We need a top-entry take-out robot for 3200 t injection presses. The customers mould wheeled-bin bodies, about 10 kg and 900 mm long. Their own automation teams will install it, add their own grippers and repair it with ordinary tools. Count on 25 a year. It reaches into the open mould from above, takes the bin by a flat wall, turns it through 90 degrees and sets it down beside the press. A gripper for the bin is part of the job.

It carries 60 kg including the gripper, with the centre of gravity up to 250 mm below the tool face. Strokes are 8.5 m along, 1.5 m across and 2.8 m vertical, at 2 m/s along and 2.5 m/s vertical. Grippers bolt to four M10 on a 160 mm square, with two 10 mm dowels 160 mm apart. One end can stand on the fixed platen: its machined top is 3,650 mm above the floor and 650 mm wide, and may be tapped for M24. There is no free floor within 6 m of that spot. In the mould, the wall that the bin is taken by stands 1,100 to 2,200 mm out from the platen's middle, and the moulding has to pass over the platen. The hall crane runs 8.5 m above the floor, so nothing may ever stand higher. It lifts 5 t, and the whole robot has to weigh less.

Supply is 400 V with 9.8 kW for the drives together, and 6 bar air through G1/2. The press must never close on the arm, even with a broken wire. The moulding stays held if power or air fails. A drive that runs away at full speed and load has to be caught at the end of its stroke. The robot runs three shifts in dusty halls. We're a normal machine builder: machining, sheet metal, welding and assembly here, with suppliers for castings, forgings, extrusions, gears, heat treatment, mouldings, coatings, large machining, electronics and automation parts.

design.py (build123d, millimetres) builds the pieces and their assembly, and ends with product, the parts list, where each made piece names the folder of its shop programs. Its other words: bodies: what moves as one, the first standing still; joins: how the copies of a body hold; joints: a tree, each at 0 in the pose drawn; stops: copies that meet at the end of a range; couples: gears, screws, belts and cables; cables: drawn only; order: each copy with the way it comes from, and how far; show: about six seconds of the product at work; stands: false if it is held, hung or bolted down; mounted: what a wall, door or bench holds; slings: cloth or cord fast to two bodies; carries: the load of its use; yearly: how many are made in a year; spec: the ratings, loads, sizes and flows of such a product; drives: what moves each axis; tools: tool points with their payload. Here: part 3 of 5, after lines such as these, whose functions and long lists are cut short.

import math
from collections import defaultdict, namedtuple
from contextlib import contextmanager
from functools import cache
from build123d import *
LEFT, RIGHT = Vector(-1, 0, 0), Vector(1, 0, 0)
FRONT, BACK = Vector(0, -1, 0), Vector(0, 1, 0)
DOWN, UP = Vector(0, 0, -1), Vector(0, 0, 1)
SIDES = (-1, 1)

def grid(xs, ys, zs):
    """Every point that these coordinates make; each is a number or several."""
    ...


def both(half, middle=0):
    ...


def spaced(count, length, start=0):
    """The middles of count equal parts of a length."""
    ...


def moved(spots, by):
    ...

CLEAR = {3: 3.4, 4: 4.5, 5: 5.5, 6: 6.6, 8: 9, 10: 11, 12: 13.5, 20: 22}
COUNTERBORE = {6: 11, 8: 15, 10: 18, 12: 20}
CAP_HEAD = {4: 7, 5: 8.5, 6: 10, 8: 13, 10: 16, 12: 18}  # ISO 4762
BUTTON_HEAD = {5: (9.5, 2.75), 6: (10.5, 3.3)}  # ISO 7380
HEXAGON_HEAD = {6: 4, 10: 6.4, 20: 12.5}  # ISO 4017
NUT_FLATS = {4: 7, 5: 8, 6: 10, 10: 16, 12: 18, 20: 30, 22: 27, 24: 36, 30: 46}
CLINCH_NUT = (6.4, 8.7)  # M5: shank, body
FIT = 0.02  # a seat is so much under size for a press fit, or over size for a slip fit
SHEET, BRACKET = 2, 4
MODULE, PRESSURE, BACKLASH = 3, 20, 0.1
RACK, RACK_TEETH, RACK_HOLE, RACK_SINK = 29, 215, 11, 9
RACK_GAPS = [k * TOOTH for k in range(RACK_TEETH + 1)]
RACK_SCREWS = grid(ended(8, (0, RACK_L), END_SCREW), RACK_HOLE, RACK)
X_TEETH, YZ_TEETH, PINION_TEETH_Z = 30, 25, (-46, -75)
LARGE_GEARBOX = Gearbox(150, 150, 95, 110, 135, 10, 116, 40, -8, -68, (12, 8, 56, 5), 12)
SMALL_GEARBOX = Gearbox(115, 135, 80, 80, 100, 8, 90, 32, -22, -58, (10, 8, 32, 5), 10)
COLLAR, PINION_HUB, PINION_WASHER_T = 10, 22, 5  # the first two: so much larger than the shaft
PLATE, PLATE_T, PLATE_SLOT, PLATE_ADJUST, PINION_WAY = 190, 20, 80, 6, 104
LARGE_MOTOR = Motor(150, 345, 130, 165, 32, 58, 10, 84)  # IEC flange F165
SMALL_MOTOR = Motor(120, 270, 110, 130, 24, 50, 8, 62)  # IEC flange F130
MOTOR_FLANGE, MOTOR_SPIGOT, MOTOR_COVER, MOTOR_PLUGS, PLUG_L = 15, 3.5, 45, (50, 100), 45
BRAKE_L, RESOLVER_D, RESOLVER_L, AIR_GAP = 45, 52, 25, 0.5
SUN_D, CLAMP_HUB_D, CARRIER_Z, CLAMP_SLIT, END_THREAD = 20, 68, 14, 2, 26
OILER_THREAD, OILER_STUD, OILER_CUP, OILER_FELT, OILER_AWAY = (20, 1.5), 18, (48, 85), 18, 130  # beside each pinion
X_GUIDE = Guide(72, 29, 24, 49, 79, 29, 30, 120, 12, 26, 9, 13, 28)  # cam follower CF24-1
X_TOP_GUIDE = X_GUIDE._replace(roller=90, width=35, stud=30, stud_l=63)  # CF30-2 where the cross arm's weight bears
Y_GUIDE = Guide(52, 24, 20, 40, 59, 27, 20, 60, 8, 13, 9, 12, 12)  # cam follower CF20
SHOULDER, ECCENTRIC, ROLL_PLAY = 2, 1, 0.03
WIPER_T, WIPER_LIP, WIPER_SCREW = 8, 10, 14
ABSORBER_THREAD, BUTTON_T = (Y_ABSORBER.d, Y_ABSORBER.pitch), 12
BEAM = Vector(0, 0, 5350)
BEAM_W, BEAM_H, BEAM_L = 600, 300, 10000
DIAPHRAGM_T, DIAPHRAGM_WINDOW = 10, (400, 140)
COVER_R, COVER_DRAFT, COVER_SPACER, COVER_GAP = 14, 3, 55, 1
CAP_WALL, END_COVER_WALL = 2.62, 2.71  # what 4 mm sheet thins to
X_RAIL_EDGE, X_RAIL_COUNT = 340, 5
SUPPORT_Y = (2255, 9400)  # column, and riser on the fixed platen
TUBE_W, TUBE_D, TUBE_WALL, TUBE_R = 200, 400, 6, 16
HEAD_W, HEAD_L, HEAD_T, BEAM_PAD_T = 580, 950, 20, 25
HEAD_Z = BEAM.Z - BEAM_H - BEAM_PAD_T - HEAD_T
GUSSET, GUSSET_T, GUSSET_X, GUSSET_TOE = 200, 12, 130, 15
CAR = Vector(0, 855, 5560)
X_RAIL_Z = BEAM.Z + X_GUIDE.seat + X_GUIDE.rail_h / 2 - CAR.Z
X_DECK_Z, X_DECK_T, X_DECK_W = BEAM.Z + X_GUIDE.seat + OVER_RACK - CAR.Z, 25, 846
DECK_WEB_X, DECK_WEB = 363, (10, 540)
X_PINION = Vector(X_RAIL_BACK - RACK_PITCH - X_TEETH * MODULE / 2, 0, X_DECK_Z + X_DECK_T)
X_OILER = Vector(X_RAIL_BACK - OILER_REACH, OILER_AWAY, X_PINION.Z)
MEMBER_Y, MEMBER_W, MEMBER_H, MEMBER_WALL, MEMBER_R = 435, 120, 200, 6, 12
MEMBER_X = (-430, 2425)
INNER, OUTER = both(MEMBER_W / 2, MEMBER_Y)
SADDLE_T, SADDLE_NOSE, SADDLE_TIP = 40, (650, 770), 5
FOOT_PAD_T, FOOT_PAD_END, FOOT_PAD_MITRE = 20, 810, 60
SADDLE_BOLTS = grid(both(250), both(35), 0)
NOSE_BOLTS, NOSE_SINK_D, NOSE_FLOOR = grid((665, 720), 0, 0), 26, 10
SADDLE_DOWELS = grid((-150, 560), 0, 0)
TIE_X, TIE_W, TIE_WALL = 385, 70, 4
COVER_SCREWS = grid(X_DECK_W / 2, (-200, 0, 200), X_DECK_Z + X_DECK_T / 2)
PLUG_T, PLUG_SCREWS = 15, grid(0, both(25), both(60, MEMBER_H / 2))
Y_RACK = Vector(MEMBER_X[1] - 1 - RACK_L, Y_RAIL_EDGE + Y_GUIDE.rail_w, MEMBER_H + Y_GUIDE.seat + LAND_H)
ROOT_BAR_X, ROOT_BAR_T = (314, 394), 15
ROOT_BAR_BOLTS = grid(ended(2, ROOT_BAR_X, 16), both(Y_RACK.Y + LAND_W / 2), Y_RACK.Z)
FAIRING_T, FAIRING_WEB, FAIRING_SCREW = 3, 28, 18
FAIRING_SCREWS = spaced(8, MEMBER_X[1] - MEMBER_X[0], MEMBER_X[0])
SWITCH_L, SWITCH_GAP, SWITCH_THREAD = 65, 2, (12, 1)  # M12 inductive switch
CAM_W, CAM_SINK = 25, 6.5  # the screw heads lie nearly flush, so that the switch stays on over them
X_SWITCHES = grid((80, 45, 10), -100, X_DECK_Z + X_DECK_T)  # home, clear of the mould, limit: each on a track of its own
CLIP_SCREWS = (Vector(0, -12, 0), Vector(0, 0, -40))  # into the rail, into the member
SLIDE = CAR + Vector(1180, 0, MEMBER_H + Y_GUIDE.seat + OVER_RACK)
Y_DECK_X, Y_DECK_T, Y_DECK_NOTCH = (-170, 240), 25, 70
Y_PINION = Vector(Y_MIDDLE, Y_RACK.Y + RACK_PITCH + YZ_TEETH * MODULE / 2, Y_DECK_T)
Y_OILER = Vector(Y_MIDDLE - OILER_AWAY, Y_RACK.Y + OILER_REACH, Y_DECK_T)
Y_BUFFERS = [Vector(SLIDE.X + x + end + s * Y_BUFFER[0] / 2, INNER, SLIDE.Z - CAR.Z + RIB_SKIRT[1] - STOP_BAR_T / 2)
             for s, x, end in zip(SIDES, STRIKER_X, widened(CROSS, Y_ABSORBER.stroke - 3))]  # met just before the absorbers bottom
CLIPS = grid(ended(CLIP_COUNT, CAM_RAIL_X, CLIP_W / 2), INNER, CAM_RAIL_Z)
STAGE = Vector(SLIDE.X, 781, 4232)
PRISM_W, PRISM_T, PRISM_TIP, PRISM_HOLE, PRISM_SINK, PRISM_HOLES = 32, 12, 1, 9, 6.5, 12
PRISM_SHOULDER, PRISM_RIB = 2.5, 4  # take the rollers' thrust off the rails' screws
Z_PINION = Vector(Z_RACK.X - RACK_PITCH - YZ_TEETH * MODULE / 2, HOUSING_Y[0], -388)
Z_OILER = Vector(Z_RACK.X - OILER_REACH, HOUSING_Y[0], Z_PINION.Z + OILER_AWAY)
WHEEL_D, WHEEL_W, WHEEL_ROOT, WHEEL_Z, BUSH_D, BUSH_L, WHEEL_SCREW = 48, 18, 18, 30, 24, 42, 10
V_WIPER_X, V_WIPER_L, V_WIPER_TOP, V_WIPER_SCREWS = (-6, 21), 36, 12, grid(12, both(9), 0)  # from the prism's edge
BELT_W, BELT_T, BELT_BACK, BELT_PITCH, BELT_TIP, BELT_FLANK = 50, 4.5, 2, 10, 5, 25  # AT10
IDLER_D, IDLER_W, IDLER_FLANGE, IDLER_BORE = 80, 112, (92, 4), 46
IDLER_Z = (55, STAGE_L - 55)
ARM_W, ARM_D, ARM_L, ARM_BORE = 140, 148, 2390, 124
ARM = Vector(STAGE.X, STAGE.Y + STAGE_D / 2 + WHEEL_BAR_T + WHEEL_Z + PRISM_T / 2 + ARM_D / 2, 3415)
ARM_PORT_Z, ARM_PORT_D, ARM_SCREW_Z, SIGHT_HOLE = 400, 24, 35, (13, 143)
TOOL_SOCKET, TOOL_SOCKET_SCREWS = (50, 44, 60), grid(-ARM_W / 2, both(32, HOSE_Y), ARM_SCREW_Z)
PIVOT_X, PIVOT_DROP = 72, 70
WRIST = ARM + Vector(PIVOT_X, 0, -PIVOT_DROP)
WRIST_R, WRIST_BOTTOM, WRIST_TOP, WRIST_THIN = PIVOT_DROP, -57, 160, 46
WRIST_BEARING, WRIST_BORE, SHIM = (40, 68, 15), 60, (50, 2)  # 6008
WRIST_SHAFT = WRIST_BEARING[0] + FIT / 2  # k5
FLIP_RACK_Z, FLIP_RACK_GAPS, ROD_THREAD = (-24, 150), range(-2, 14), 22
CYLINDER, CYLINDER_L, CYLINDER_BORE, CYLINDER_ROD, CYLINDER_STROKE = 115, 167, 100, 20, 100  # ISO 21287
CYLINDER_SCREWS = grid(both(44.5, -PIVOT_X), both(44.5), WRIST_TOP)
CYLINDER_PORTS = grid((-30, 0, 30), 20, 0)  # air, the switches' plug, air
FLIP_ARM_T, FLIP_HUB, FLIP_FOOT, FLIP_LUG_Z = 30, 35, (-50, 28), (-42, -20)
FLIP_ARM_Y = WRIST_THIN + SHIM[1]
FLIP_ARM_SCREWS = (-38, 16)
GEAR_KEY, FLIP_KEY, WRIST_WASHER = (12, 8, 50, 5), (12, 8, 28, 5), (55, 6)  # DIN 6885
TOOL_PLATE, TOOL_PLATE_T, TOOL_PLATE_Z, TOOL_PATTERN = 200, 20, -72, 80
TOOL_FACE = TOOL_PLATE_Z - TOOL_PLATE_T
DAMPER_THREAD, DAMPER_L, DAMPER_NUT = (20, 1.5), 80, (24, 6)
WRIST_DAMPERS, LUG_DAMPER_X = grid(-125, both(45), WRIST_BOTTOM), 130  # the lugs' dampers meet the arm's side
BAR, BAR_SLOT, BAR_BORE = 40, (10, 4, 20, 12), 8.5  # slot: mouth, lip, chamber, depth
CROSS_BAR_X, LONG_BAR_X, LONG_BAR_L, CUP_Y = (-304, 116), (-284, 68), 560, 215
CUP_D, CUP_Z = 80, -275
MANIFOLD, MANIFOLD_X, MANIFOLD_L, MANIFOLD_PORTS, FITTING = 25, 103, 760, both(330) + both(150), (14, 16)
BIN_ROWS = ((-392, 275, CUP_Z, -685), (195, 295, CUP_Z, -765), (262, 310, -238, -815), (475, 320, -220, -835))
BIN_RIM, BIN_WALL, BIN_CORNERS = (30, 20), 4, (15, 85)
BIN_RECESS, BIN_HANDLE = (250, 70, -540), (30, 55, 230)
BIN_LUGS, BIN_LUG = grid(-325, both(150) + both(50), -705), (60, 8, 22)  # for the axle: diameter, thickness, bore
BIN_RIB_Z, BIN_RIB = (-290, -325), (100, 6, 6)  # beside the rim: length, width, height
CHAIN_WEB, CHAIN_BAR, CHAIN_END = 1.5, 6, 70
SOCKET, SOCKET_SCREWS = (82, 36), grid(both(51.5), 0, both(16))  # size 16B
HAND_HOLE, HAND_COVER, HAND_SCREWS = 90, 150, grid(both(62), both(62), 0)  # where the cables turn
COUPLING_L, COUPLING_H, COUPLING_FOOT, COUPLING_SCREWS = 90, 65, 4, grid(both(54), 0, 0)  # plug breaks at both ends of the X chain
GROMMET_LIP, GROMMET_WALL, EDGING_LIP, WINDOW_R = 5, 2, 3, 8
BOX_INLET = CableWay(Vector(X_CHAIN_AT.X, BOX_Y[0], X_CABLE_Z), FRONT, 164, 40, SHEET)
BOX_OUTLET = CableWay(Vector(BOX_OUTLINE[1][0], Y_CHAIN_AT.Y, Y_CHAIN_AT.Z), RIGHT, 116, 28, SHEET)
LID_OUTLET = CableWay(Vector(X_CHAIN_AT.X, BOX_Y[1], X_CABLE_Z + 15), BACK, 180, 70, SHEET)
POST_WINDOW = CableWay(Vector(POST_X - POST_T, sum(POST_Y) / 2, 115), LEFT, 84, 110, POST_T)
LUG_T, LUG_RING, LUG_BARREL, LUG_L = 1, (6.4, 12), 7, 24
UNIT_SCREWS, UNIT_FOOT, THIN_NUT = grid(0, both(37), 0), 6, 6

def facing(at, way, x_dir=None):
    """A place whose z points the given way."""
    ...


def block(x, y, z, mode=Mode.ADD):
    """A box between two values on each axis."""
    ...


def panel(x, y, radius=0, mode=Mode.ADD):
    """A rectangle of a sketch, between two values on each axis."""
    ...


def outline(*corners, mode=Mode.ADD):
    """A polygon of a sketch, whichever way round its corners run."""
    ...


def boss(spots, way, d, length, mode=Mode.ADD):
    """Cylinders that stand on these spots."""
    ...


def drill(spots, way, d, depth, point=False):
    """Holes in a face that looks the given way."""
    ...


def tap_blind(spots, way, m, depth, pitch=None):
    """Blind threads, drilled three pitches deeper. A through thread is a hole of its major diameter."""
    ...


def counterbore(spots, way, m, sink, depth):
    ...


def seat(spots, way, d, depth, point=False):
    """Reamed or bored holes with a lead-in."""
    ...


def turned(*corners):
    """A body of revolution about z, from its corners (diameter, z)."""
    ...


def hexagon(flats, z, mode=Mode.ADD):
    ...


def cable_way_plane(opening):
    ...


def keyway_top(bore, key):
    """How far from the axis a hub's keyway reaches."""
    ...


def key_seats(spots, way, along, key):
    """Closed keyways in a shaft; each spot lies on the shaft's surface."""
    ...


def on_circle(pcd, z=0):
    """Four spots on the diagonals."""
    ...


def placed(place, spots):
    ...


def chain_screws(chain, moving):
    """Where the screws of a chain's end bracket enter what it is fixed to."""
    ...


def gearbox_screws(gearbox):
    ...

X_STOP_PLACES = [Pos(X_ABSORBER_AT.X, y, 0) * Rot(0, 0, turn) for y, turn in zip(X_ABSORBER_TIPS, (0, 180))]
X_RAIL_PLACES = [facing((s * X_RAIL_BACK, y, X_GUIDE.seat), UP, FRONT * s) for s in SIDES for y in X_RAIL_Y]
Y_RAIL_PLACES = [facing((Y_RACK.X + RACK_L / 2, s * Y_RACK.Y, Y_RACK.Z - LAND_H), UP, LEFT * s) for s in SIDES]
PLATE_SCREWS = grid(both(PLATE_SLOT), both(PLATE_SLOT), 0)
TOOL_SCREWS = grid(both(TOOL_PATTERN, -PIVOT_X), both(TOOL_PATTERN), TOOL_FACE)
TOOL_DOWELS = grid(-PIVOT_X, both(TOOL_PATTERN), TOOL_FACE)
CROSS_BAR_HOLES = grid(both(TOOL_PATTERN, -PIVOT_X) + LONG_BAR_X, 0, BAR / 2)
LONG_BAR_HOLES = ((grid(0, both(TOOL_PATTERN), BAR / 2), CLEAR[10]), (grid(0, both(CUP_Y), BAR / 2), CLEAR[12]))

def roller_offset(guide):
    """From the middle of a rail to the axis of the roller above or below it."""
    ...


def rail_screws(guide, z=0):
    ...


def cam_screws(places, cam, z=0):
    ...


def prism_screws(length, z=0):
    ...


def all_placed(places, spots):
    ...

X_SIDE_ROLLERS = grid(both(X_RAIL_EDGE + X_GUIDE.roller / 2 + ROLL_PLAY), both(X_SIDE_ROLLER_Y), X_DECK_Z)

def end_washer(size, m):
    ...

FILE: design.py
def make_flip_arm():
    """Its lug bears a damper for the end of the swing. y = 0 is its middle."""
    bore, (x0, x1) = WRIST_BEARING[0], FLIP_FOOT
    with BuildPart() as arm:
        with BuildSketch(Plane.XZ) as shape:
            outline((x0, TOOL_PLATE_Z), (x1, TOOL_PLATE_Z), (x1, 0), (-FLIP_HUB, 0))
            Circle(FLIP_HUB)
            panel((0, LUG_DAMPER_X + FLIP_ARM_T / 2), FLIP_LUG_Z)
            fillet(shape.vertices().filter_by(lambda v: x1 - 1 < v.X < FLIP_HUB and FLIP_LUG_Z[0] - 1 < v.Y < FLIP_LUG_Z[1] + 1), 8)
        extrude(amount=FLIP_ARM_T / 2, both=True)
        for s in SIDES:
            seat(grid(0, s * FLIP_ARM_T / 2, 0), BACK * s, WRIST_SHAFT + FIT, FLIP_ARM_T / 2)
        block(both(FLIP_KEY[0] / 2), both(FLIP_ARM_T / 2), (-keyway_top(bore, FLIP_KEY), 0), Mode.SUBTRACT)
        tap_blind(grid(FLIP_ARM_SCREWS, 0, TOOL_PLATE_Z), DOWN, 10, 24)
        drill(grid(LUG_DAMPER_X, 0, FLIP_LUG_Z[1]), UP, DAMPER_THREAD[0], FLIP_LUG_Z[1] - FLIP_LUG_Z[0])
    return arm.part


def make_wrist_washer():
    return end_washer(WRIST_WASHER, 12)


FLIP_PLATE_SCREWS = grid(FLIP_ARM_SCREWS, both(FLIP_ARM_Y + FLIP_ARM_T / 2), TOOL_FACE)


def make_tool_plate():
    """Tool face: 200 x 200, four M10 on 160 square, two dowels 10 H7."""
    with BuildPart() as plate:
        with BuildSketch(Plane.XY.offset(TOOL_FACE)):
            panel(both(TOOL_PLATE / 2, -PIVOT_X), both(TOOL_PLATE / 2), 6)
        extrude(amount=TOOL_PLATE_T)
        counterbore(FLIP_PLATE_SCREWS, DOWN, 10, 11, TOOL_PLATE_T)
        drill(TOOL_SCREWS, DOWN, 10, TOOL_PLATE_T)
        seat(TOOL_DOWELS, DOWN, 10, TOOL_PLATE_T)
    return plate.part


def bar_section(plane):
    mouth, lip, chamber, depth = BAR_SLOT
    half = [(BAR / 2, mouth / 2), (BAR / 2 - lip, mouth / 2), (BAR / 2 - lip, chamber / 2), (BAR / 2 - lip - 2.5, chamber / 2), (BAR / 2 - depth, mouth / 2 - 0.5)]
    with BuildSketch(plane) as section:
        RectangleRounded(BAR, BAR, 4)
        Circle(BAR_BORE / 2, mode=Mode.SUBTRACT)
        with PolarLocations(0, 4):
            outline(*half, *[(x, -y) for x, y in half[::-1]], mode=Mode.SUBTRACT)
    return section.sketch


def make_cross_bar():
    with BuildPart() as bar:
        extrude(bar_section(Plane.YZ.offset(CROSS_BAR_X[0])), CROSS_BAR_X[1] - CROSS_BAR_X[0])
        drill(CROSS_BAR_HOLES, UP, CLEAR[10], BAR)
    return bar.part


def make_long_bar():
    with BuildPart() as bar:
        extrude(bar_section(Plane.XZ), LONG_BAR_L / 2, both=True)
        for spots, d in LONG_BAR_HOLES:
            drill(spots, UP, d, BAR)
    return bar.part


# ================================================================ bought parts
@cache
def make_screw(standard, d, length):
    with BuildPart() as screw:
        boss(grid(0, 0, 0), DOWN, d, length)
        if standard == "ISO4017":
            hexagon(NUT_FLATS[d], (0, HEXAGON_HEAD[d]))
        elif standard == "ISO7380":
            head, height = BUTTON_HEAD[d]
            turned((0, 0), (head, 0), (head, 0.2 * height), (0.85 * head, 0.6 * height), (0.5 * head, height), (0, height))
            hexagon(0.6 * d, (0.3 * height, height), Mode.SUBTRACT)
        elif standard == "ISO7045":
            turned((0, 0), (1.87 * d, 0), (1.87 * d, 0.4 * d), (d, 0.8 * d), (0, 0.8 * d))
        else:
            boss(grid(0, 0, 0), UP, CAP_HEAD[d], d)
            hexagon(0.8 * d, (0.45 * d, d), Mode.SUBTRACT)
    return screw.part


def make_nut(d, height, flats=None):
    with BuildPart() as nut:
        hexagon(flats or NUT_FLATS[d], (0, height))
        drill(grid(0, 0, height), UP, d, height)
    return nut.part


def make_clinch_nut():
    shank, body = CLINCH_NUT
    with BuildPart() as nut:
        turned((5, -0.9), (shank, -0.9), (shank, 0), (body, 0), (body, 2), (5, 2))
    return nut.part


def make_grommet(hole, wall):
    """z = 0 is the wall's outer face."""
    bore, lip, t = hole - 2 * GROMMET_WALL, hole + 2 * GROMMET_LIP, GROMMET_WALL
    with BuildPart() as grommet:
        turned((bore, t), (lip, t), (lip, 0), (hole, 0), (hole, -wall), (hole + t, -wall), (hole - t, -wall - t), (bore, -wall - t))
    return grommet.part


def make_edge_grommet(opening):
    """Lines a window; z = 0 is the wall's outer face."""
    t = GROMMET_WALL
    with BuildPart() as edging:
        for grown, z, length, mode in ((EDGING_LIP, t, t, Mode.ADD), (0, 0, opening.wall, Mode.ADD), (t / 2, -opening.wall, t, Mode.ADD),
                                       (-t, t, opening.wall + 2 * t, Mode.SUBTRACT)):
            with BuildSketch(Plane.XY.offset(z)) as section:
                RectangleRounded(opening.width + 2 * grown, opening.height + 2 * grown, WINDOW_R + grown)
            extrude(section.sketch, -length, mode=mode)
    return edging.part


def make_cable_lug():
    """Its barrel points along +x."""
    bore, ring = LUG_RING
    with BuildPart() as lug:
        boss(grid(0, 0, 0), UP, ring, LUG_T)
        block((0, LUG_L / 2 + 2), both(LUG_BARREL / 2 - 1), (0, LUG_T))
        boss(grid(LUG_L, 0, LUG_BARREL / 2 + LUG_T / 2), LEFT, LUG_BARREL, LUG_L / 2)
        drill(grid(0, 0, LUG_T), UP, bore, LUG_T)
    return lug.part


def make_gearbox_plug():
    with BuildPart() as plug:
        turned((0, -6), (11.5, -6), (12.08, -5), (12.08, 0), (15, 0), (15, 1.5), (0, 1.5))
    return plug.part


def make_dowel(d, length):
    with BuildPart() as pin:
        turned((0, 0), (0.8 * d, 0), (d, 0.1 * d), (d, length - 0.1 * d), (0.8 * d, length), (0, length))
    return pin.part


def make_ring(bore, outside, width):
    with BuildPart() as ring:
        turned((bore, 0), (outside, 0), (outside, width), (bore, width))
    return ring.part


def make_bearing_ring(bearing, outer):
    bore, outside, width = bearing
    split = bore + 0.32 * (outside - bore)
    return make_ring(split + 0.1, outside, width) if outer else make_ring(bore, split, width)


def make_key(key):
    """z = 0 is the shaft's surface."""
    with BuildPart() as bar:
        with BuildSketch(Plane.XY.offset(-key[3])):
            SlotOverall(key[2], key[0])
        extrude(amount=key[1])
    return bar.part


def make_spacer(m, length):
    """Hexagon spacer with a stud below and a thread above."""
    with BuildPart() as spacer:
        hexagon(NUT_FLATS[m], (0, length))
        boss(grid(0, 0, 0), DOWN, m, 10)
        drill(grid(0, 0, length), UP, m, 16)
    return spacer.part


def make_cam_follower(guide, offset=0):
    """z = 0 is the shoulder, and the stud points up. An offset makes it eccentric. Stud and roller are one solid."""
    with BuildPart() as follower:
        boss(grid(offset, 0, -SHOULDER), DOWN, guide.roller, guide.width)
        chamfer(follower.edges(), 1)
        boss(grid(0, 0, 0), DOWN, 1.6 * guide.stud, SHOULDER)
        boss(grid(0, 0, 0), UP, guide.stud, guide.stud_l)
        hexagon(8, (guide.stud_l - 6, guide.stud_l), Mode.SUBTRACT)
    return follower.part


def make_v_roller(offset=0):
    """On a bush that stands on z = 0. An offset makes the bush eccentric. Bush and roller are one solid."""
    (low, high), groove = both(WHEEL_W / 2, WHEEL_Z), WHEEL_D / 2 - WHEEL_ROOT
    with BuildPart() as roller:
        turned((0, 0), (BUSH_D, 0), (BUSH_D, low), (WHEEL_D, low), (WHEEL_D, WHEEL_Z - groove), (2 * WHEEL_ROOT, WHEEL_Z),
               (WHEEL_D, WHEEL_Z + groove), (WHEEL_D, high), (BUSH_D, high), (BUSH_D, BUSH_L), (0, BUSH_L))
        drill(grid(-offset, 0, 0), DOWN, WHEEL_SCREW + 0.1, BUSH_L)
    return roller.part


def make_v_wiper(height):
    """Felt in a holder that stands on z = 0; the prism's edge lies at x = 0, at this height."""
    flank = 0.15 - V_WIPER_X[0]
    with BuildPart() as wiper:
        with BuildSketch(Plane.XZ):
            panel(V_WIPER_X, (0, height + V_WIPER_TOP))
            outline((0.15, height), (V_WIPER_X[0], height + flank), (V_WIPER_X[0], height - flank), mode=Mode.SUBTRACT)
        extrude(amount=V_WIPER_L / 2, both=True)
        drill(V_WIPER_SCREWS, DOWN, CLEAR[5], height + V_WIPER_TOP)
    return wiper.part


def make_wiper(guide):
    """Felt in a holder that grips the rail's edge, x = 0."""
    cheek_x = SHOULDER + guide.cheek_t / 2
    with BuildPart() as wiper:
        with BuildSketch(Plane.XZ):
            panel((-guide.width, SHOULDER + guide.cheek_t), both(guide.rail_h / 2 + WIPER_LIP), 3)
            panel((-guide.rail_w, 0.1), both(guide.rail_h / 2 + 0.1), mode=Mode.SUBTRACT)
        extrude(amount=WIPER_T / 2, both=True)
        drill(grid(cheek_x, WIPER_T / 2, both(WIPER_SCREW)), BACK, CLEAR[5], WIPER_T)
    return wiper.part


def make_buffer(size):
    d, length, stud, stud_l = size
    with BuildPart() as buffer:
        turned((0, -stud_l), (stud, -stud_l), (stud, 0), (d, 0), (d, length - 3), (d - 6, length), (0, length))
    return buffer.part


def absorber_reach(size):
    """From the tip to the body."""
    return size.stroke + BUTTON_T


def make_absorber(size):
    """z = 0 is the tip of its rod, which stands out; rod and body are one solid."""
    reach, rod = absorber_reach(size), size.button / 2
    with BuildPart() as absorber:
        turned((0, 0), (size.button, 0), (size.button, -BUTTON_T), (rod, -BUTTON_T), (rod, -reach), (size.d, -reach),
               (size.d, -reach - size.body), (0, -reach - size.body))
    return absorber.part


def make_oiler():
    """z = 0 is the face that it is screwed into; its felt wipes the rack's teeth."""
    (cup, height), d, (top, bottom) = OILER_CUP, OILER_THREAD[0], [z + PLATE_T for z in PINION_TEETH_Z]
    with BuildPart() as oiler:
        turned((0, height), (cup - 10, height), (cup, height - 5), (cup, 25), (26, 10), (26, 0), (d, 0), (d, -OILER_STUD), (8, -OILER_STUD),
               (8, top - 1), (OILER_FELT, top - 1), (OILER_FELT, bottom + 1), (0, bottom + 1))
    return oiler.part


def make_coupling(width):
    """Both halves in their hoods, locked together, simplified. The cables run along x."""
    with BuildPart() as coupling:
        block(both(COUPLING_L / 2), both(width / 2), (0, COUPLING_H))
        fillet(coupling.edges().filter_by(Axis.X).group_by(Axis.Z)[-1], 6)
        block(both(COUPLING_SCREWS[1].X + 8), both(12), (0, COUPLING_FOOT))
        drill(COUPLING_SCREWS, DOWN, CLEAR[5], COUPLING_FOOT)
    return coupling.part


def make_switch():
    """z = 0 is the sensing face; the socket for its M12 plug is at the other end."""
    with BuildPart() as switch:
        turned((0, 0), (12, 0), (12, SWITCH_L - 12), (10.5, SWITCH_L - 12), (10.5, SWITCH_L), (0, SWITCH_L))
    return switch.part


def carrier_top(gearbox):
    return gearbox.body - 20


def clamp_screw(gearbox):
    """Draws the sun wheel's hub shut on the motor's shaft."""
    return Vector(24, 8, gearbox.length - 18)


def pinion_key_at(gearbox):
    return Vector(gearbox.shaft / 2, 0, (gearbox.end + gearbox.shoulder) / 2)


def make_gearbox_case(gearbox, motor):
    d, length, body, pilot = gearbox[:4]
    screw = clamp_screw(gearbox)
    with BuildPart() as case:
        turned((0, -5), (pilot - 1, -5), (pilot, -4.5), (pilot, 0), (d, 0), (d, body), (gearbox.carrier, body), (gearbox.carrier, length), (0, length))
        with BuildSketch(Plane.XY.offset(length)):
            RectangleRounded(motor.side, motor.side, 12)
        extrude(amount=-25)
        drill(grid(0, 0, -5), DOWN, gearbox.shaft + COLLAR + 0.1, body / 2)
        drill(grid(0, 0, CARRIER_Z - 0.05), DOWN, gearbox.carrier + 0.1, carrier_top(gearbox) - CARRIER_Z + 0.1)
        drill(grid(0, 0, length), UP, CLAMP_HUB_D + 0.1, body)
        drill(grid(0, 0, length), UP, motor.spigot, MOTOR_SPIGOT + 0.5)
        drill([Vector(screw.X, motor.side / 2, screw.Z)], BACK, 12, motor.side / 2)
        drill(gearbox_screws(gearbox), DOWN, gearbox.screw, 20)
        drill(on_circle(motor.pcd, length), UP, motor.screw, 25)
    return case.part


def make_gearbox_output(gearbox):
    """The shaft is m6."""
    d, collar, end, top = gearbox.shaft + FIT, gearbox.shaft + COLLAR, gearbox.end, carrier_top(gearbox)
    with BuildPart() as shaft:
        turned((0, end), (d - 2, end), (d, end + 1), (d, gearbox.shoulder), (collar, gearbox.shoulder),
               (collar, CARRIER_Z), (gearbox.carrier, CARRIER_Z), (gearbox.carrier, top), (0, top))
        drill(grid(0, 0, top), UP, SUN_D + 0.1, 30.1)
        drill(grid(0, 0, end), DOWN, gearbox.end_screw, END_THREAD)
        key_seats([pinion_key_at(gearbox) + RIGHT * FIT], RIGHT, UP, (*gearbox.key[:3], gearbox.key[3] + FIT))
    return shaft.part


def make_gearbox_input(gearbox, motor):
    """The sun wheel with its clamping hub."""
    foot, top, screw = carrier_top(gearbox) + 0.05, gearbox.length - 8, clamp_screw(gearbox)
    with BuildPart() as sun:
        turned((0, foot - 30), (SUN_D, foot - 30), (SUN_D, foot), (CLAMP_HUB_D, foot), (CLAMP_HUB_D, top), (0, top))
        drill(grid(0, 0, top), UP, motor.shaft, motor.shaft_l - 6)
        block((0, CLAMP_HUB_D), both(CLAMP_SLIT / 2), (top - motor.shaft_l + 6, top), Mode.SUBTRACT)
        for d, start, depth in ((COUNTERBORE[6], screw.Y, CLAMP_HUB_D), (CLEAR[6], 0, CLAMP_HUB_D), (6, -CLAMP_HUB_D / 2, CLAMP_HUB_D)):
            drill([Vector(screw.X, start, screw.Z)], FRONT, d, depth)
    return sun.part


def motor_section(motor, z):
    """A square whose corners leave room for the flange screws."""
    with BuildSketch(Plane.XY.offset(z)) as section:
        RectangleRounded(motor.side, motor.side, 12)
        with Locations(*on_circle(motor.pcd + 4.2 * motor.screw)):
            RectangleRounded(5 * motor.screw, 5 * motor.screw, motor.screw, mode=Mode.SUBTRACT)
    return section.sketch


def motor_rooms(motor):
    """Where the rotor's magnets begin and end, and where the housing ends."""
    back = motor.length - MOTOR_COVER
    return 2 * MOTOR_FLANGE, back - BRAKE_L - MOTOR_FLANGE, back


def make_motor_stator(motor):
    """z = 0 is the flange's face; the power and resolver sockets point along +x."""
    start, end, back = motor_rooms(motor)
    with BuildPart() as stator:
        with BuildSketch():
            RectangleRounded(motor.side, motor.side, 12)
        extrude(amount=MOTOR_FLANGE)
        extrude(motor_section(motor, MOTOR_FLANGE), back - MOTOR_FLANGE)
        boss(grid(0, 0, 0), DOWN, motor.spigot, MOTOR_SPIGOT)
        for z, d in zip(MOTOR_PLUGS, (28, 24)):
            block((0, motor.side / 2 + 8), both(d / 2 + 3), both(d / 2 + 3, z))
            boss(grid(motor.side / 2, 0, z), RIGHT, d, PLUG_L)
        drill(on_circle(motor.pcd), DOWN, CLEAR[motor.screw], MOTOR_FLANGE)
        drill(grid(0, 0, back), UP, motor.shaft + 0.1, motor.length)
        drill(grid(0, 0, end + 0.05), UP, motor.rotor + 2 * AIR_GAP, end - start + 0.1)
        drill(grid(0, 0, back), UP, motor.rotor + 10, BRAKE_L)
    return stator.part


def make_motor_rotor(motor):
    start, end, back = motor_rooms(motor)
    tail = back + RESOLVER_L
    with BuildPart() as rotor:
        turned((0, -motor.shaft_l), (motor.shaft - 2, -motor.shaft_l), (motor.shaft, 1 - motor.shaft_l), (motor.shaft, start), (motor.rotor, start),
               (motor.rotor, end), (motor.shaft, end), (motor.shaft, tail), (0, tail))
    return rotor.part


def make_motor_brake(motor):
    return make_ring(motor.shaft + 0.1, motor.rotor + 10, BRAKE_L)


def make_resolver(motor):
    return make_ring(motor.shaft + 2 * AIR_GAP, RESOLVER_D, RESOLVER_L)


def make_motor_cover(motor):
    back = motor_rooms(motor)[2]
    with BuildPart() as cover:
        extrude(motor_section(motor, back), MOTOR_COVER)
        drill(grid(0, 0, back), DOWN, motor.rotor, MOTOR_COVER - 5)
    return cover.part


def make_belt():
    """The teeth, on the inside, are a band round the idlers and are left off the straight runs."""
    with BuildPart() as belt:
        with BuildSketch(Plane.YZ):
            with Locations((0, sum(IDLER_Z) / 2)):
                SlotCenterToCenter(IDLER_Z[1] - IDLER_Z[0], IDLER_D + 2 * BELT_T, rotation=90)
                SlotCenterToCenter(IDLER_Z[1] - IDLER_Z[0], IDLER_D, rotation=90, mode=Mode.SUBTRACT)
            panel(both(IDLER_D / 2 + BELT_T - BELT_BACK), IDLER_Z, mode=Mode.SUBTRACT)
        extrude(amount=BELT_W / 2, both=True)
    return belt.part


def chain_station(chain, run):
    """The place in the chain's side view that lies so far from its fixed end."""
    turn = min(max(run - chain.fixed, 0) / chain.radius, math.pi)
    past = run - chain.fixed - turn * chain.radius
    return Location((chain.radius * math.sin(turn) + past * math.cos(turn), chain.radius * (1 - math.cos(turn)), 0), math.degrees(turn))


def make_cable_chain(chain):
    """The links' side plates and crossbars as one thin shell."""
    half, inside = chain.height / 2, chain.width / 2 - CHAIN_WEB
    length = chain.fixed + math.pi * chain.radius + chain.moving - 2 * CHAIN_END
    links = round(length / chain.pitch)
    with BuildPart() as part:
        with BuildSketch(*[Plane.XZ.offset(y) for y in (-chain.width / 2, inside)]):
            with Locations((0, chain.radius)):
                Circle(chain.radius + half)
                Circle(chain.radius - half, mode=Mode.SUBTRACT)
            panel((-2 * chain.radius, 0), both(2 * chain.radius, chain.radius), mode=Mode.SUBTRACT)
            panel((-chain.fixed, 0), both(half))
            panel((-chain.moving, 0), both(half, 2 * chain.radius))
            with Locations(*[chain_station(chain, CHAIN_END + k * length / links) for k in range(links + 1)]):
                Circle(half / 4, mode=Mode.SUBTRACT)
                with Locations((0, half), (0, -half)):
                    Rectangle(half / 2, half / 2, rotation=45, mode=Mode.SUBTRACT)
        extrude(amount=CHAIN_WEB)
        with BuildSketch(Plane.XZ.offset(-inside)):
            with Locations(*[chain_station(chain, run) for run in spaced(links, length, CHAIN_END)]):
                with Locations((0, half - CHAIN_BAR), (0, CHAIN_BAR - half)):
                    Rectangle(0.4 * chain.pitch, CHAIN_WEB)
            for run, z, side in ((chain.fixed, 0, -1), (chain.moving, 2 * chain.radius, chain.bracket)):
                panel((-run, CHAIN_END - half / 2 - run), (z + side * half, z + side * (half - CHAIN_WEB)))
        extrude(amount=2 * inside)
        drill(chain_screws(chain, False), DOWN, CLEAR[5], CHAIN_WEB)
        drill(chain_screws(chain, True), UP * chain.bracket, CLEAR[5], CHAIN_WEB)
    return part.part


CYLINDER_CAP, PISTON_T = 20, 24
CYLINDER_TOP = WRIST_TOP + CYLINDER_L


def make_cylinder():
    """Both ports and the switches' plug are in the rear cap."""
    with BuildPart() as barrel:
        with BuildSketch(Plane.XY.offset(WRIST_TOP)):
            panel(both(CYLINDER / 2, -PIVOT_X), both(CYLINDER / 2), 8)
        extrude(amount=CYLINDER_L)
        boss(moved(CYLINDER_PORTS, Vector(-PIVOT_X, 0, CYLINDER_TOP)), UP, *FITTING)
        drill(grid(-PIVOT_X, 0, WRIST_TOP + CYLINDER_CAP), DOWN, CYLINDER_BORE, CYLINDER_STROKE + PISTON_T)
        drill(grid(-PIVOT_X, 0, WRIST_TOP), DOWN, CYLINDER_ROD + 0.1, CYLINDER_CAP)
        drill(CYLINDER_SCREWS, DOWN, CLEAR[8], CYLINDER_L)
    return barrel.part


def make_piston():
    """z = 0 is the rod's shoulder."""
    under = WRIST_TOP + CYLINDER_CAP + CYLINDER_STROKE - 3 - FLIP_RACK_Z[1]
    with BuildPart() as piston:
        turned((0, -ROD_THREAD), (12, -ROD_THREAD), (12, 0), (CYLINDER_ROD, 0), (CYLINDER_ROD, under), (CYLINDER_BORE - 0.1, under),
               (CYLINDER_BORE - 0.1, under + PISTON_T), (0, under + PISTON_T))
    return piston.part


def make_damper():
    """z = 0 is its stop collar."""
    d = DAMPER_THREAD[0]
    with BuildPart() as damper:
        turned((0, -DAMPER_L), (d, -DAMPER_L), (d, -4), (d - 3, -4), (d - 3, 0), (0, 0))
    return damper.part


STEM_TOP = BAR + 35


def make_suction_cup():
    """On a sprung stem; z = 0 is the underside of the bar."""
    lip = CUP_Z - TOOL_FACE + 2 * BAR
    with BuildPart() as cup:
        turned((0, STEM_TOP), (10, STEM_TOP), (10, BAR + 18), (12, BAR + 18), (12, 0), (26, 0), (26, -8), (18, -8), (18, lip + 58), (34, lip + 58),
               (34, lip + 44), (CUP_D - 10, lip + 32), (CUP_D - 30, lip + 20), (CUP_D, lip + 2), (CUP_D, lip), (CUP_D - 6, lip), (20, lip + 14), (0, lip + 14))
        drill(grid(0, 0, STEM_TOP), UP, 6, STEM_TOP - lip)
    return cup.part


MANIFOLD_TOP = TOOL_FACE + MANIFOLD
MANIFOLD_INLET = Vector(MANIFOLD_X, 200, MANIFOLD_TOP)


def make_manifold():
    ports = grid(MANIFOLD_X, MANIFOLD_PORTS, MANIFOLD_TOP) + [MANIFOLD_INLET]
    with BuildPart() as manifold:
        block(both(MANIFOLD / 2, MANIFOLD_X), both(MANIFOLD_L / 2), (TOOL_FACE, MANIFOLD_TOP))
        boss(ports, UP, *FITTING)
        drill(grid(MANIFOLD_X, both(TOOL_PATTERN), MANIFOLD_TOP), UP, CLEAR[6], MANIFOLD)
    return manifold.part


def make_slot_nut():
    """z = 0 lies against the slot's lips."""
    with BuildPart() as nut:
        with BuildSketch(Plane.YZ):
            outline((-9, 0), (9, 0), (9, -2), (5, -7), (-5, -7), (-9, -2))
        extrude(amount=10, both=True)
        drill(grid(0, 0, 0), UP, 6, 7)
    return nut.part


def make_air_unit(size, ports):
    """A valve terminal or ejector on its foot; ports: where its push-in fittings stand on top."""
    length, width, height = size
    with BuildPart() as unit:
        block(both(length / 2), both(width / 2), (0, height))
        block(both(min(length, 40) / 2), both(UNIT_SCREWS[1].Y + 6), (0, UNIT_FOOT))
        boss(grid(ports, 0, height), UP, *FITTING)
        drill(UNIT_SCREWS, DOWN, CLEAR[5], UNIT_FOOT)
    return unit.part


VALVE_PORTS, EJECTOR_PORTS = (-55, -30, -5, 20, 45), both(9)  # supply, flip back, flip out, tool, to the ejector; air, vacuum


def make_tool_socket():
    depth, width, height = TOOL_SOCKET
    y = sum(p.Y for p in TOOL_SOCKET_SCREWS) / 2
    with BuildPart() as socket:
        block((-ARM_W / 2 - depth, -ARM_W / 2), both(width / 2, y), both(height / 2, ARM_SCREW_Z))
        fillet(socket.edges().filter_by(Axis.X), 6)
        block((-ARM_W / 2 - 4, -ARM_W / 2), both(width / 2 + 17, y), both(12, ARM_SCREW_Z))
        boss(grid(-ARM_W / 2 - depth / 2, y, ARM_SCREW_Z), DOWN, 30, height)
        drill(TOOL_SOCKET_SCREWS, RIGHT, CLEAR[5], 4)
    return socket.part


def make_inlet_socket():
    """y = 0 is the box's face."""
    x, z = SOCKET[0] / 2, SOCKET[1] / 2
    with BuildPart() as socket:
        block(both(x + 16), (0, 4), both(z + 4))
        block(both(x + 3), (0, 30), both(z + 3))
        block(both(x), (-20, 0), both(z))
        block(both(x - 2), (12, 30), both(z - 2), Mode.SUBTRACT)
        drill(SOCKET_SCREWS, FRONT, CLEAR[4], 4)
    return socket.part


def make_stop_button():
    with BuildPart() as button:
        turned((0, -40), (19, -40), (19, -16), (22, -16), (22, 0), (30, 0), (30, 14), (20, 14), (20, 22), (40, 22), (40, 30), (30, 36), (0, 36))
    return button.part


def make_filter_regulator():
    """On a bulkhead fitting that points down; its bowl hangs along -y."""
    with BuildPart() as unit:
        turned((0, -24), (18, -24), (18, -16), (22, -16), (22, 0), (30, 0), (30, 25), (0, 25))
        block(both(30), both(28), (25, 85))
        boss(grid(0, -28, 55), FRONT, 52, 110)
        boss(grid(0, 28, 55), BACK, 40, 35)
        drill(grid(0, 0, 85), UP, 20.96, 14)  # G1/2
    return unit.part


def make_standoff():
    return make_ring(3, 4.2, 8 + SHEET)


def bin_section(row, inset=0):
    x, half, top, bottom = row
    with BuildSketch(Plane.YZ.offset(x)) as section:
        panel(both(half - inset), (bottom + inset, top - inset))
        for level, radius in zip((-1, 0), BIN_CORNERS):
            fillet(section.vertices().group_by(Axis.Y)[level], radius - min(inset, BIN_WALL) * (inset > 0))
    return section.sketch


def bin_body(inset):
    (floor, *first), *rest = BIN_ROWS
    length, depth, top = BIN_RECESS
    with BuildPart() as body:
        loft([bin_section(row, inset) for row in [(floor + inset, *first), *rest]], ruled=True)
        with BuildSketch(*[Plane.XZ.offset(s * (first[0] - depth - inset + 100)) for s in SIDES]):
            panel(both(length + inset, floor), (top + inset, 2 * top), length / 2 + inset)
        extrude(amount=100, both=True, mode=Mode.SUBTRACT)
    return body.part


def make_bin():
    """The moulding that the robot has taken out: a wheeled bin's body."""
    (x, half, top, bottom), (rim, proud), (grip, drop, ears) = BIN_ROWS[-1], BIN_RIM, BIN_HANDLE
    with BuildPart() as tub:
        add(bin_body(0))
        extrude(bin_section(BIN_ROWS[-1], -proud), rim)
        lug, lug_t, axle = BIN_LUG
        boss(moved(BIN_LUGS, FRONT * lug_t / 2), BACK, lug, lug_t)
        drill(moved(BIN_LUGS, Vector(0, lug_t / 2, -axle / 4)), BACK, axle, lug_t)
        for z in BIN_RIB_Z:
            block((x - BIN_RIB[0], x), both(half + BIN_RIB[2]), both(BIN_RIB[1] / 2, z))
        add(bin_body(BIN_WALL), mode=Mode.SUBTRACT)
        extrude(bin_section(BIN_ROWS[-1], BIN_WALL), rim, mode=Mode.SUBTRACT)
        boss(grid(x + rim / 2, -ears, bottom - drop), BACK, grip - 2, 2 * ears)
        for y in (-ears, 0, ears):
            block((x, x + rim), both(6, y), (bottom - proud / 2, bottom - drop - grip))
    return tub.part


# ================================================================ where every copy stands, in the order of assembly
Link = namedtuple("Link", "body place")
ON_FLOOR, ON_BEAM, ON_CAR = Link("frame", Location()), Link("frame", Pos(BEAM)), Link("carriage", Pos(CAR))
ON_SLIDE, ON_STAGE, ON_ARM = Link("slide", Pos(SLIDE)), Link("stage", Pos(STAGE)), Link("arm", Pos(ARM))
ON_WRIST, ON_HAND, ON_PISTON = Link("arm", Pos(WRIST)), Link("hand", Pos(WRIST)), Link("piston", Pos(WRIST))
PLACES, BODIES, JOINS, STANDARD, ORDER = defaultdict(list), defaultdict(list), [], {}, [[]]
HERE, HALF_TURN = [Location()], Rot(0, 0, 180)
SCREW_KINDS = {"Cap screw": "ISO4762", "Button screw": "ISO7380", "Hexagon bolt": "ISO4017", "Pan screw": "ISO7045"}
NUTS = {"M4": (4, 3.2, "ISO4032"), "M5": (5, 6.2, "ISO7040"), "M6": (6, 7, "ISO7040"), "M10": (10, 11.4, "ISO7040"),
        "M12x1": (12, 6, "ISO4035"), "M20x1.5": (20, 10, "ISO4035"), "M24x1.5": (24, 12, "ISO4035"), "M30x1.5": (30, 15, None)}
WASHERS = {"Washer M6": (6.4, 12, 1.6), "Washer M8": (8.4, 16, 1.6), "Washer M10": (10.5, 20, 2), "Washer M12": (13, 24, 2.5), "Washer M20": (21, 37, 3),
           "Wide washer M10": (10.5, 30, PRISM_SHOULDER), "Lock washer M10": (10.7, 16.6, 2), "Lock washer M12": (13, 19.5, 2),
           "Lock washer M20": (21.4, 30.7, 3), "Lock washer M24": (25.3, 39, 3.2), "Lock washer M30": (31.4, 47, 3.2)}
EDGE_GROMMETS = {f"Edge grommet {way.width}x{way.height}": way for way in (BOX_INLET, BOX_OUTLET, LID_OUTLET, POST_WINDOW)}
# Cap screws and bolts are of grade 8.8 or better. What has no lock washer or nylon insert is set with medium threadlocker.


def stand(link, piece, places=HERE):
    """Stands copies of a piece on a link, and gives their names."""
    names = []
    for place in places:
        PLACES[piece].append(link.place * (Pos(place) if isinstance(place, Vector) else place))
        names.append(f"{piece}-{len(PLACES[piece])}")
    BODIES[link.body] += names
    return names


def step(names, way, travel, link=ON_FLOOR, then=None):
    """then: a second move, from the end of the first outward."""
    way = placed(link.place, [way])[0] - link.place.position
    ORDER[-1].append({"put": names} | ({"path": [numbers(way * travel), numbers(then)]} if then else {"from": numbers(way), "travel": travel}))
    return names


def fit(link, piece, places=HERE, way=UP, travel=100, then=None):
    """Puts copies in from one side, all in one step."""
    return step(stand(link, piece, places), way, travel, link, then)


def fit_each(link, piece, places=HERE, way=UP, travel=100):
    """For copies that touch each other."""
    return [name for place in places for name in fit(link, piece, [place], way, travel)]


def on_face(link, piece, spots, way, travel=100, then=None):
    return fit(link, piece, [facing(p, way) for p in spots], way, travel, then)


def screws(link, kind, d, length, spots, way, clear=5):
    piece = f"{kind} M{d}x{length}"
    STANDARD[piece] = f"{SCREW_KINDS[kind]} M{d}x{length}"
    return on_face(link, piece, spots, way, length + clear)


def nuts(link, thread, spots, way, travel=30):
    if NUTS[thread][2]:
        STANDARD[f"Nut {thread}"] = f"{NUTS[thread][2]} {thread}"
    return on_face(link, f"Nut {thread}", spots, way, travel)


def washers(link, m, spots, way, kind="Washer", travel=10):
    """Gives the spots on top of them."""
    piece = f"{kind} M{m}"
    if kind == "Washer":
        STANDARD[piece] = f"ISO7089 M{m}"
    on_face(link, piece, spots, way, travel)
    return moved(spots, way * WASHERS[piece][2])


def dowels(link, d, length, spots, way):
    """Each begins at its spot, and is driven in from that side."""
    STANDARD[f"Dowel {d}x{length}"] = f"ISO2338 {d}x{length}"
    return fit(link, f"Dowel {d}x{length}", [facing(p, -way) for p in spots], way, length + 5)


def join(kind, these, those):
    JOINS.extend([a, b, kind] for a in these for b in those)


@contextmanager
def group(name, way, travel, then=None):
    """What is built aside and then put in as one."""
    ORDER.append([])
    yield
    steps = ORDER.pop()
    ORDER[-1].append({"group": name, "steps": steps})
    step(["@" + name], way, travel, then=then)


def shifted(link, place, body=None):
    return Link(body or link.body, link.place * place)


def numbers(vector):
    return [round(v, 3) + 0.0 for v in vector]


def raised(spots, z):
    return [Vector(p.X, p.Y, z) for p in spots]


def spacers(link, m, length, spots, way):
    return on_face(link, f"Spacer M{m}x{length}", spots, way, 15)


def grommets(link, hole, wall, spots, way):
    on_face(link, f"Grommet {hole}x{wall}", spots, way, 20)


def edge_grommet(link, opening):
    fit(link, f"Edge grommet {opening.width}x{opening.height}", [Location(cable_way_plane(opening))], opening.way, 20)


def earth_screw(link, at, way, wires, in_sheet=False):
    """A screw of its own, with a lug for each way in which a wire leaves."""
    if in_sheet:
        screws(link, "Button screw", 6, 16, [at - way * SHEET], -way)
    for k, along in enumerate(wires):
        fit(link, "Cable lug", [facing(at + way * k * LUG_T, way, along)], way, 20)
    top = [at + way * len(wires) * LUG_T]
    nuts(link, "M6", top, way) if in_sheet else screws(link, "Hexagon bolt", 6, 12, top, way)


# ---------------------------------------------------------------- supports and beam
def weld_support(y, floor, foot_piece, foot_t, tube_pieces):
    link, sole = shifted(ON_FLOOR, Pos(0, y, 0)), floor + foot_t
    foot_plate = fit(link, foot_piece, [Pos(0, 0, floor)])
    tubes = [fit(link, piece, [Pos(s * TUBE_W / 2, 0, sole)])[0] for s, piece in zip(SIDES, tube_pieces)]
    head = fit(link, "Head plate", [Pos(0, 0, HEAD_Z)])
    join("weld", tubes[:1], tubes[1:])
    join("weld", tubes, foot_plate + head)
    for s in SIDES:
        for plate, z, way in ((foot_plate, sole, UP), (head, HEAD_Z, DOWN)):
            places = [facing((x, s * TUBE_D / 2, z), way, RIGHT * s * way.Z) for x in both(GUSSET_X)]
            for gusset, tube in zip(fit(link, "Gusset", places, BACK * s, 300), tubes):
                join("weld", [gusset], plate + [tube])


def weld_beam():
    def diaphragm(y, way):
        return fit(ON_BEAM, "Diaphragm", [Pos(0, y, -BEAM_H / 2)], way)

    near = fit(ON_BEAM, "Near beam")
    join("weld", near, diaphragm(0, FRONT))
    middle = diaphragm((BEAM_L - DIAPHRAGM_T) / 2, BACK)  # backs the butt weld
    far = fit(ON_BEAM, "Far beam", [Pos(0, BEAM_L / 2, 0)], BACK)
    join("weld", far, near + diaphragm(BEAM_L - DIAPHRAGM_T, BACK))
    join("weld", middle, near + far)
    for half, y in zip((near, far), SUPPORT_Y):
        join("weld", half, fit(ON_BEAM, "Beam pad", [Pos(0, y, -BEAM_H - BEAM_PAD_T)], DOWN))
    for piece, places in (("Rail pad", X_RAIL_PLACES[:X_RAIL_COUNT]), ("Rack pad", X_RAIL_PLACES[X_RAIL_COUNT:])):
        pads = fit_each(ON_BEAM, piece, places)
        join("weld", pads[:X_RAIL_COUNT // 2 + 1], near)
        join("weld", pads[X_RAIL_COUNT // 2:], far)
    for half, place in zip((near, far), X_STOP_PLACES):
        join("weld", half, fit(ON_BEAM, "Stop pad", [place]))


def fit_rails(link, piece, places, guide, screw_l):
    fit_each(link, piece, places)
    screws(link, "Cap screw", guide.screw, screw_l, all_placed(places, rail_screws(guide, guide.rail_h - guide.sink)), UP)


def fit_racks(link, places, way):
    racks = fit_each(link, "Rack", places, way)
    screws(link, "Cap screw", 8, 30, all_placed(places, moved(RACK_SCREWS, DOWN * RACK_SINK)), way)
    return racks


def fit_cams(link, piece, size, places, way):
    fit_each(link, piece, places, way)
    screws(link, "Cap screw", 6, size.screw_l, cam_screws(places, size, size.height - CAM_SINK), way, size.height)

def fit_cover(link, piece, place, spots, way, spacer=COVER_SPACER, wall=CAP_WALL):
    spacers(link, 6, spacer, spots, way)
    fit(link, piece, [place], way)
    screws(link, "Button screw", 6, 16, washers(link, 6, moved(spots, way * (spacer + wall)), way), way)


def fit_hand_hole_covers(link, places, way):
    fit(link, "Hand hole cover", places, way)
    screws(link, "Button screw", 6, 10, all_placed(places, moved(HAND_SCREWS, UP * SHEET)), way)


def fit_coupling(link, piece, place, screw_l):
    fit(link, piece, [place], BACK, 200)
    screws(link, "Cap screw", 5, screw_l, placed(place, moved(COUPLING_SCREWS, UP * COUPLING_FOOT)), UP)


def fit_absorbers(link, piece, size, tips, way, ring_faces, then=None):
    """way: toward what they meet. ring_faces: a lock ring bears on each of these faces, (how far behind the tip, the way it looks)."""
    length = absorber_reach(size) + size.body
    on_face(link, piece, tips, way, length)
    for behind, looks in ring_faces:
        on_face(link, f"Lock ring M{size.d}", moved(tips, -way * behind), looks, (behind if looks == way else length - behind) + 5, then)


def fit_switch(link, face, way, nut_at, nut_way):
    """way: from its sensing face to its plug."""
    on_face(link, "Inductive switch", [face], way, SWITCH_L + 5)
    nuts(link, "M12x1", [nut_at], nut_way)


def fit_chain(link, piece, place, chain, ends):
    """ends: the link at the fixed end and at the moving end, and the sheet that is bolted through there, if any."""
    fit(link, piece, [place], UP, 2500)
    for moving, ((holder, sheet), side) in enumerate(zip(ends, (-1, chain.bracket))):
        way = placed(place, [DOWN * side])[0] - place.position
        spots = moved(placed(holder.place.inverse() * link.place * place, chain_screws(chain, moving)), way * CHAIN_WEB)
        screws(holder, "Cap screw", 5, 16 if sheet > SHEET else 12, spots, way)
        if sheet:
            nuts(holder, "M5", moved(spots, -way * (CHAIN_WEB + sheet)), -way, 12)


def fit_cam_followers(link, guide, spots, way, along, eccentric):
    """spots: their shoulders; way: the studs'. An eccentric one takes the play out of the pair."""
    piece = f"{'Eccentric cam' if eccentric else 'Cam'} follower {guide.roller}"
    fit_each(link, piece, [facing(p, way, along) for p in spots], -way, guide.stud_l + 5)
    wall = guide.cheek_t if way.Z == 0 else Y_DECK_T
    nuts(link, f"M{guide.stud}x1.5", washers(link, guide.stud, moved(spots, way * wall), way, "Lock washer", 30), way)


def fit_v_rollers(link, x, y, heights, on_washers=False):
    """The left-hand ones are eccentric and take out the play."""
    for s, piece in zip(SIDES, ("Eccentric V roller", "V roller")):
        spots = grid(s * x, y, heights)
        if on_washers:
            spots = washers(link, WHEEL_SCREW, spots, BACK, "Wide washer")
        fit(link, piece, [facing(p + UP * ECCENTRIC * (s < 0), BACK, UP) for p in spots], BACK, 30)
        screws(link, "Cap screw", WHEEL_SCREW, 60 if on_washers else 55, moved(spots, BACK * BUSH_L), BACK)


V_WIPERS = {"Stage rail wiper": WHEEL_Z + PRISM_SHOULDER, "Arm rail wiper": WHEEL_Z}


def fit_v_wipers(link, piece, places):
    fit(link, piece, places, BACK)
    screws(link, "Cap screw", 5, 55, all_placed(places, moved(V_WIPER_SCREWS, UP * (V_WIPERS[piece] + V_WIPER_TOP))), BACK)


def fit_prism_rails(link, piece, places, length):
    fit(link, piece, places, FRONT)
    screws(link, "Cap screw", 6, 16, all_placed(places, prism_screws(length, PRISM_T - PRISM_SINK)), FRONT)


# ---------------------------------------------------------------- drives
Drive = namedtuple("Drive", "link pinion teeth gearbox motor plugs ratio travel oiler")


def drive_on(link, at, way, toward_rack):
    return shifted(link, facing(at + way * PLATE_T, way, toward_rack))


DRIVES = {"X": Drive(drive_on(ON_CAR, X_PINION, UP, RIGHT), "X pinion", X_TEETH, LARGE_GEARBOX, LARGE_MOTOR, 180, 7, BACK, X_OILER - X_PINION),
          "Y": Drive(drive_on(ON_SLIDE, Y_PINION, UP, FRONT), "Pinion", YZ_TEETH, SMALL_GEARBOX, SMALL_MOTOR, -90, 8, RIGHT, Y_OILER - Y_PINION),
          "Z": Drive(drive_on(ON_SLIDE, Z_PINION, FRONT, RIGHT), "Z pinion", YZ_TEETH, LARGE_GEARBOX, LARGE_MOTOR, 0, 10, DOWN, Z_OILER - Z_PINION)}
MOTOR_PARTS = ("stator", "rotor", "brake", "resolver", "cover")
MESHES = {}


def fit_drive(axis, rack):
    """rack: the copy that the pinion meshes with as drawn."""
    link, piece, teeth, gearbox, motor, plugs, _, _, oiler = DRIVES[axis]
    plate, washer = ("Large motor plate", "Large pinion washer") if gearbox == LARGE_GEARBOX else ("Motor plate", "Pinion washer")
    rack_place = PLACES["Rack"][int(rack.split("-")[1]) - 1]
    gaps = placed(link.place.inverse() * rack_place, grid(RACK_GAPS, 0, 0))
    phase = math.degrees(min((p.Y for p in gaps), key=abs) / (teeth * MODULE / 2))
    output = shifted(link, Rot(0, 0, phase), f"{axis} pinion")
    stator = shifted(link, Pos(0, 0, gearbox.length) * Rot(0, 0, plugs))
    rotor, back = Link(f"{axis} rotor", stator.place), motor_rooms(motor)[2]
    way, floor, clamp = placed(link.place, [UP])[0] - link.place.position, gearbox.end - 1, clamp_screw(gearbox)
    with group(f"{axis} drive", way, 100):
        sun = stand(shifted(link, Location(), rotor.body), f"{axis} gearbox input")
        case, shaft = stand(link, f"{axis} gearbox case"), stand(output, f"{axis} gearbox output")
        step(case + shaft + sun, UP, 100, link)
        fit(link, plate, HERE, DOWN)
        screws(link, "Cap screw", gearbox.screw, 25, moved(gearbox_screws(gearbox), DOWN * (PLATE_T - gearbox.screw - 1)), DOWN)
        fit(output, "Key {}x{}x{}".format(*gearbox.key), [facing(pinion_key_at(gearbox), RIGHT, UP)], RIGHT, 10)
        wheel = fit(output, piece, HERE, DOWN)
        join("press", wheel, shaft)
        MESHES[axis] = wheel[0], rack
        on_face(output, washer, grid(0, 0, floor), DOWN)
        head = washers(output, gearbox.end_screw, grid(0, 0, floor - PINION_WASHER_T), DOWN, "Lock washer")
        screws(output, "Cap screw", gearbox.end_screw, round(2.5 * gearbox.end_screw), head, DOWN)
        parts = [stand(on, f"{axis} motor {part}", [Pos(0, 0, z)])[0]
                 for on, part, z in zip((stator, rotor, stator, stator, stator), MOTOR_PARTS, (0, 0, back - BRAKE_L, back, 0))]
        step(parts, UP, 100, link)
        screws(shifted(link, Location(), rotor.body), "Cap screw", 6, 25, [clamp], BACK, motor.side / 2)
        join("clamp", sun, parts[1:2])
        join("press", case, on_face(link, "Gearbox plug", [Vector(clamp.X, motor.side / 2, clamp.Z)], BACK, 10))
        screws(stator, "Cap screw", motor.screw, 35, on_circle(motor.pcd, MOTOR_FLANGE), UP)
    screws(link, "Cap screw", 10, 40, washers(link, 10, PLATE_SCREWS, UP), UP)
    on_face(Link(link.body, Pos(link.place.position)), "Rack oiler", [oiler - way * PLATE_T], way, 60, then=LEFT * 300 if axis == "Z" else None)


# ---------------------------------------------------------------- X carriage and cross arm
def build_x_carriage():
    decks = fit(ON_CAR, "X side deck") + fit(ON_CAR, "X deck")
    saddle_top, cheek_x = -FOOT_PAD_T, X_RAIL_EDGE + SHOULDER + X_GUIDE.cheek_t / 2
    webs = fit(ON_CAR, "Deck web", grid(both(DECK_WEB_X), 0, 0))
    saddles = []
    for s in SIDES:
        cheeks = fit(ON_CAR, "X cheek", [facing(p, UP, RIGHT * s) for p in grid(both(cheek_x), s * MEMBER_Y, X_RAIL_Z)], BACK * s)
        saddles += fit(ON_CAR, "Saddle", [Pos(0, s * MEMBER_Y, saddle_top)])
        for one, deck in zip(cheeks, decks):
            join("weld", [one], [deck] + saddles[-1:])
    ties = fit(ON_CAR, "Saddle tie", grid(both(TIE_X), 0, saddle_top - SADDLE_T / 2))
    join("weld", saddles, ties)
    for web, deck, tie in zip(webs, decks, ties):
        join("weld", [web], [deck, tie])
    for s in SIDES:
        for level, guide in zip(SIDES, (X_GUIDE, X_TOP_GUIDE)):
            spots = grid(s * (X_RAIL_EDGE + SHOULDER), both(MEMBER_Y), X_RAIL_Z + level * roller_offset(guide))
            fit_cam_followers(ON_CAR, guide, spots, RIGHT * s, BACK, level < 0)
        fit_cam_followers(ON_CAR, X_GUIDE, [p for p in X_SIDE_ROLLERS if p.X * s > 0], UP, BACK, s < 0)
    for face, at in zip(X_SWITCH_FACES, X_SWITCHES):
        fit_switch(ON_CAR, face, UP, at + DOWN * X_DECK_T, DOWN)
    for s, name in zip(SIDES, ("Near", "Far")):
        line = shifted(ON_CAR, Pos(0, s * MEMBER_Y, 0))
        with group(f"{name} member", UP, 100):
            tube = fit(ON_CAR, f"{name} member")
            join("weld", tube, fit(line, "Member foot", HERE, DOWN) + fit(ON_CAR, f"{name} pad"))
            join("weld", tube, fit(line, "Member plug", [Pos(MEMBER_X[0] + PLUG_T, 0, 0)], LEFT) + fit(line, "Member plug", [Pos(MEMBER_X[1], 0, 0)], RIGHT))
            if s > 0:
                join("weld", tube, on_face(ON_CAR, "Buffer bush", Y_BUFFERS, FRONT, 25))
        join("press", dowels(line, 12, 40, moved(SADDLE_DOWELS, DOWN * (SADDLE_T + 2)), DOWN), saddles[s > 0:][:1])
        screws(line, "Cap screw", 12, 55, moved(SADDLE_BOLTS, UP * (saddle_top - SADDLE_T)), DOWN)
        screws(line, "Cap screw", 12, 25, moved(NOSE_BOLTS, UP * (saddle_top - NOSE_FLOOR)), DOWN)
        fit(ON_CAR, "Fairing", [facing((sum(MEMBER_X) / 2, s * OUTER, 0), UP, RIGHT * s)], BACK * s)
        screws(ON_CAR, "Button screw", 6, 10, grid(FAIRING_SCREWS, s * (OUTER - FAIRING_SCREW), MEMBER_H + FAIRING_T), UP)
    fit_rails(ON_CAR, "Y rail", Y_RAIL_PLACES, Y_GUIDE, 25)
    rack = fit_racks(ON_CAR, [Pos(Y_RACK)], UP)
    fit(ON_CAR, "Root bar")
    screws(ON_CAR, "Hexagon bolt", 10, 30, washers(ON_CAR, 10, moved(ROOT_BAR_BOLTS, UP * ROOT_BAR_T), UP), UP)
    with group("Cam rail", FRONT, 100):
        fit(ON_CAR, "Cam rail")
        fit(ON_CAR, "Cam rail clip", CLIPS, DOWN)
        screws(ON_CAR, "Button screw", 5, 8, moved(CLIPS, CLIP_SCREWS[0] + DOWN * SHEET), DOWN)
    screws(ON_CAR, "Button screw", 5, 8, moved(CLIPS, CLIP_SCREWS[1] + FRONT * SHEET), FRONT)
    return rack


def close_x_carriage():
    for s in SIDES:
        y = s * (OUTER + WIPER_T / 2)
        places = [facing((side * X_RAIL_EDGE, y, X_RAIL_Z), UP, RIGHT * side) for side in SIDES]
        for side, place in zip(SIDES, places):
            fit(ON_CAR, "X wiper", [place], RIGHT * side)
        spots = all_placed(places, grid(SHOULDER + X_GUIDE.cheek_t / 2, 0, both(WIPER_SCREW)))
        screws(ON_CAR, "Cap screw", 5, 16, moved(spots, BACK * s * WIPER_T / 2), BACK * s)
    for s, turn in zip(SIDES, (HALF_TURN, Location())):
        fit(ON_CAR, "Roller cover", [turn], RIGHT * s, 150)
        screws(ON_CAR, "Button screw", 6, 12, placed(turn, moved(COVER_SCREWS, RIGHT * SHEET)), RIGHT * s)
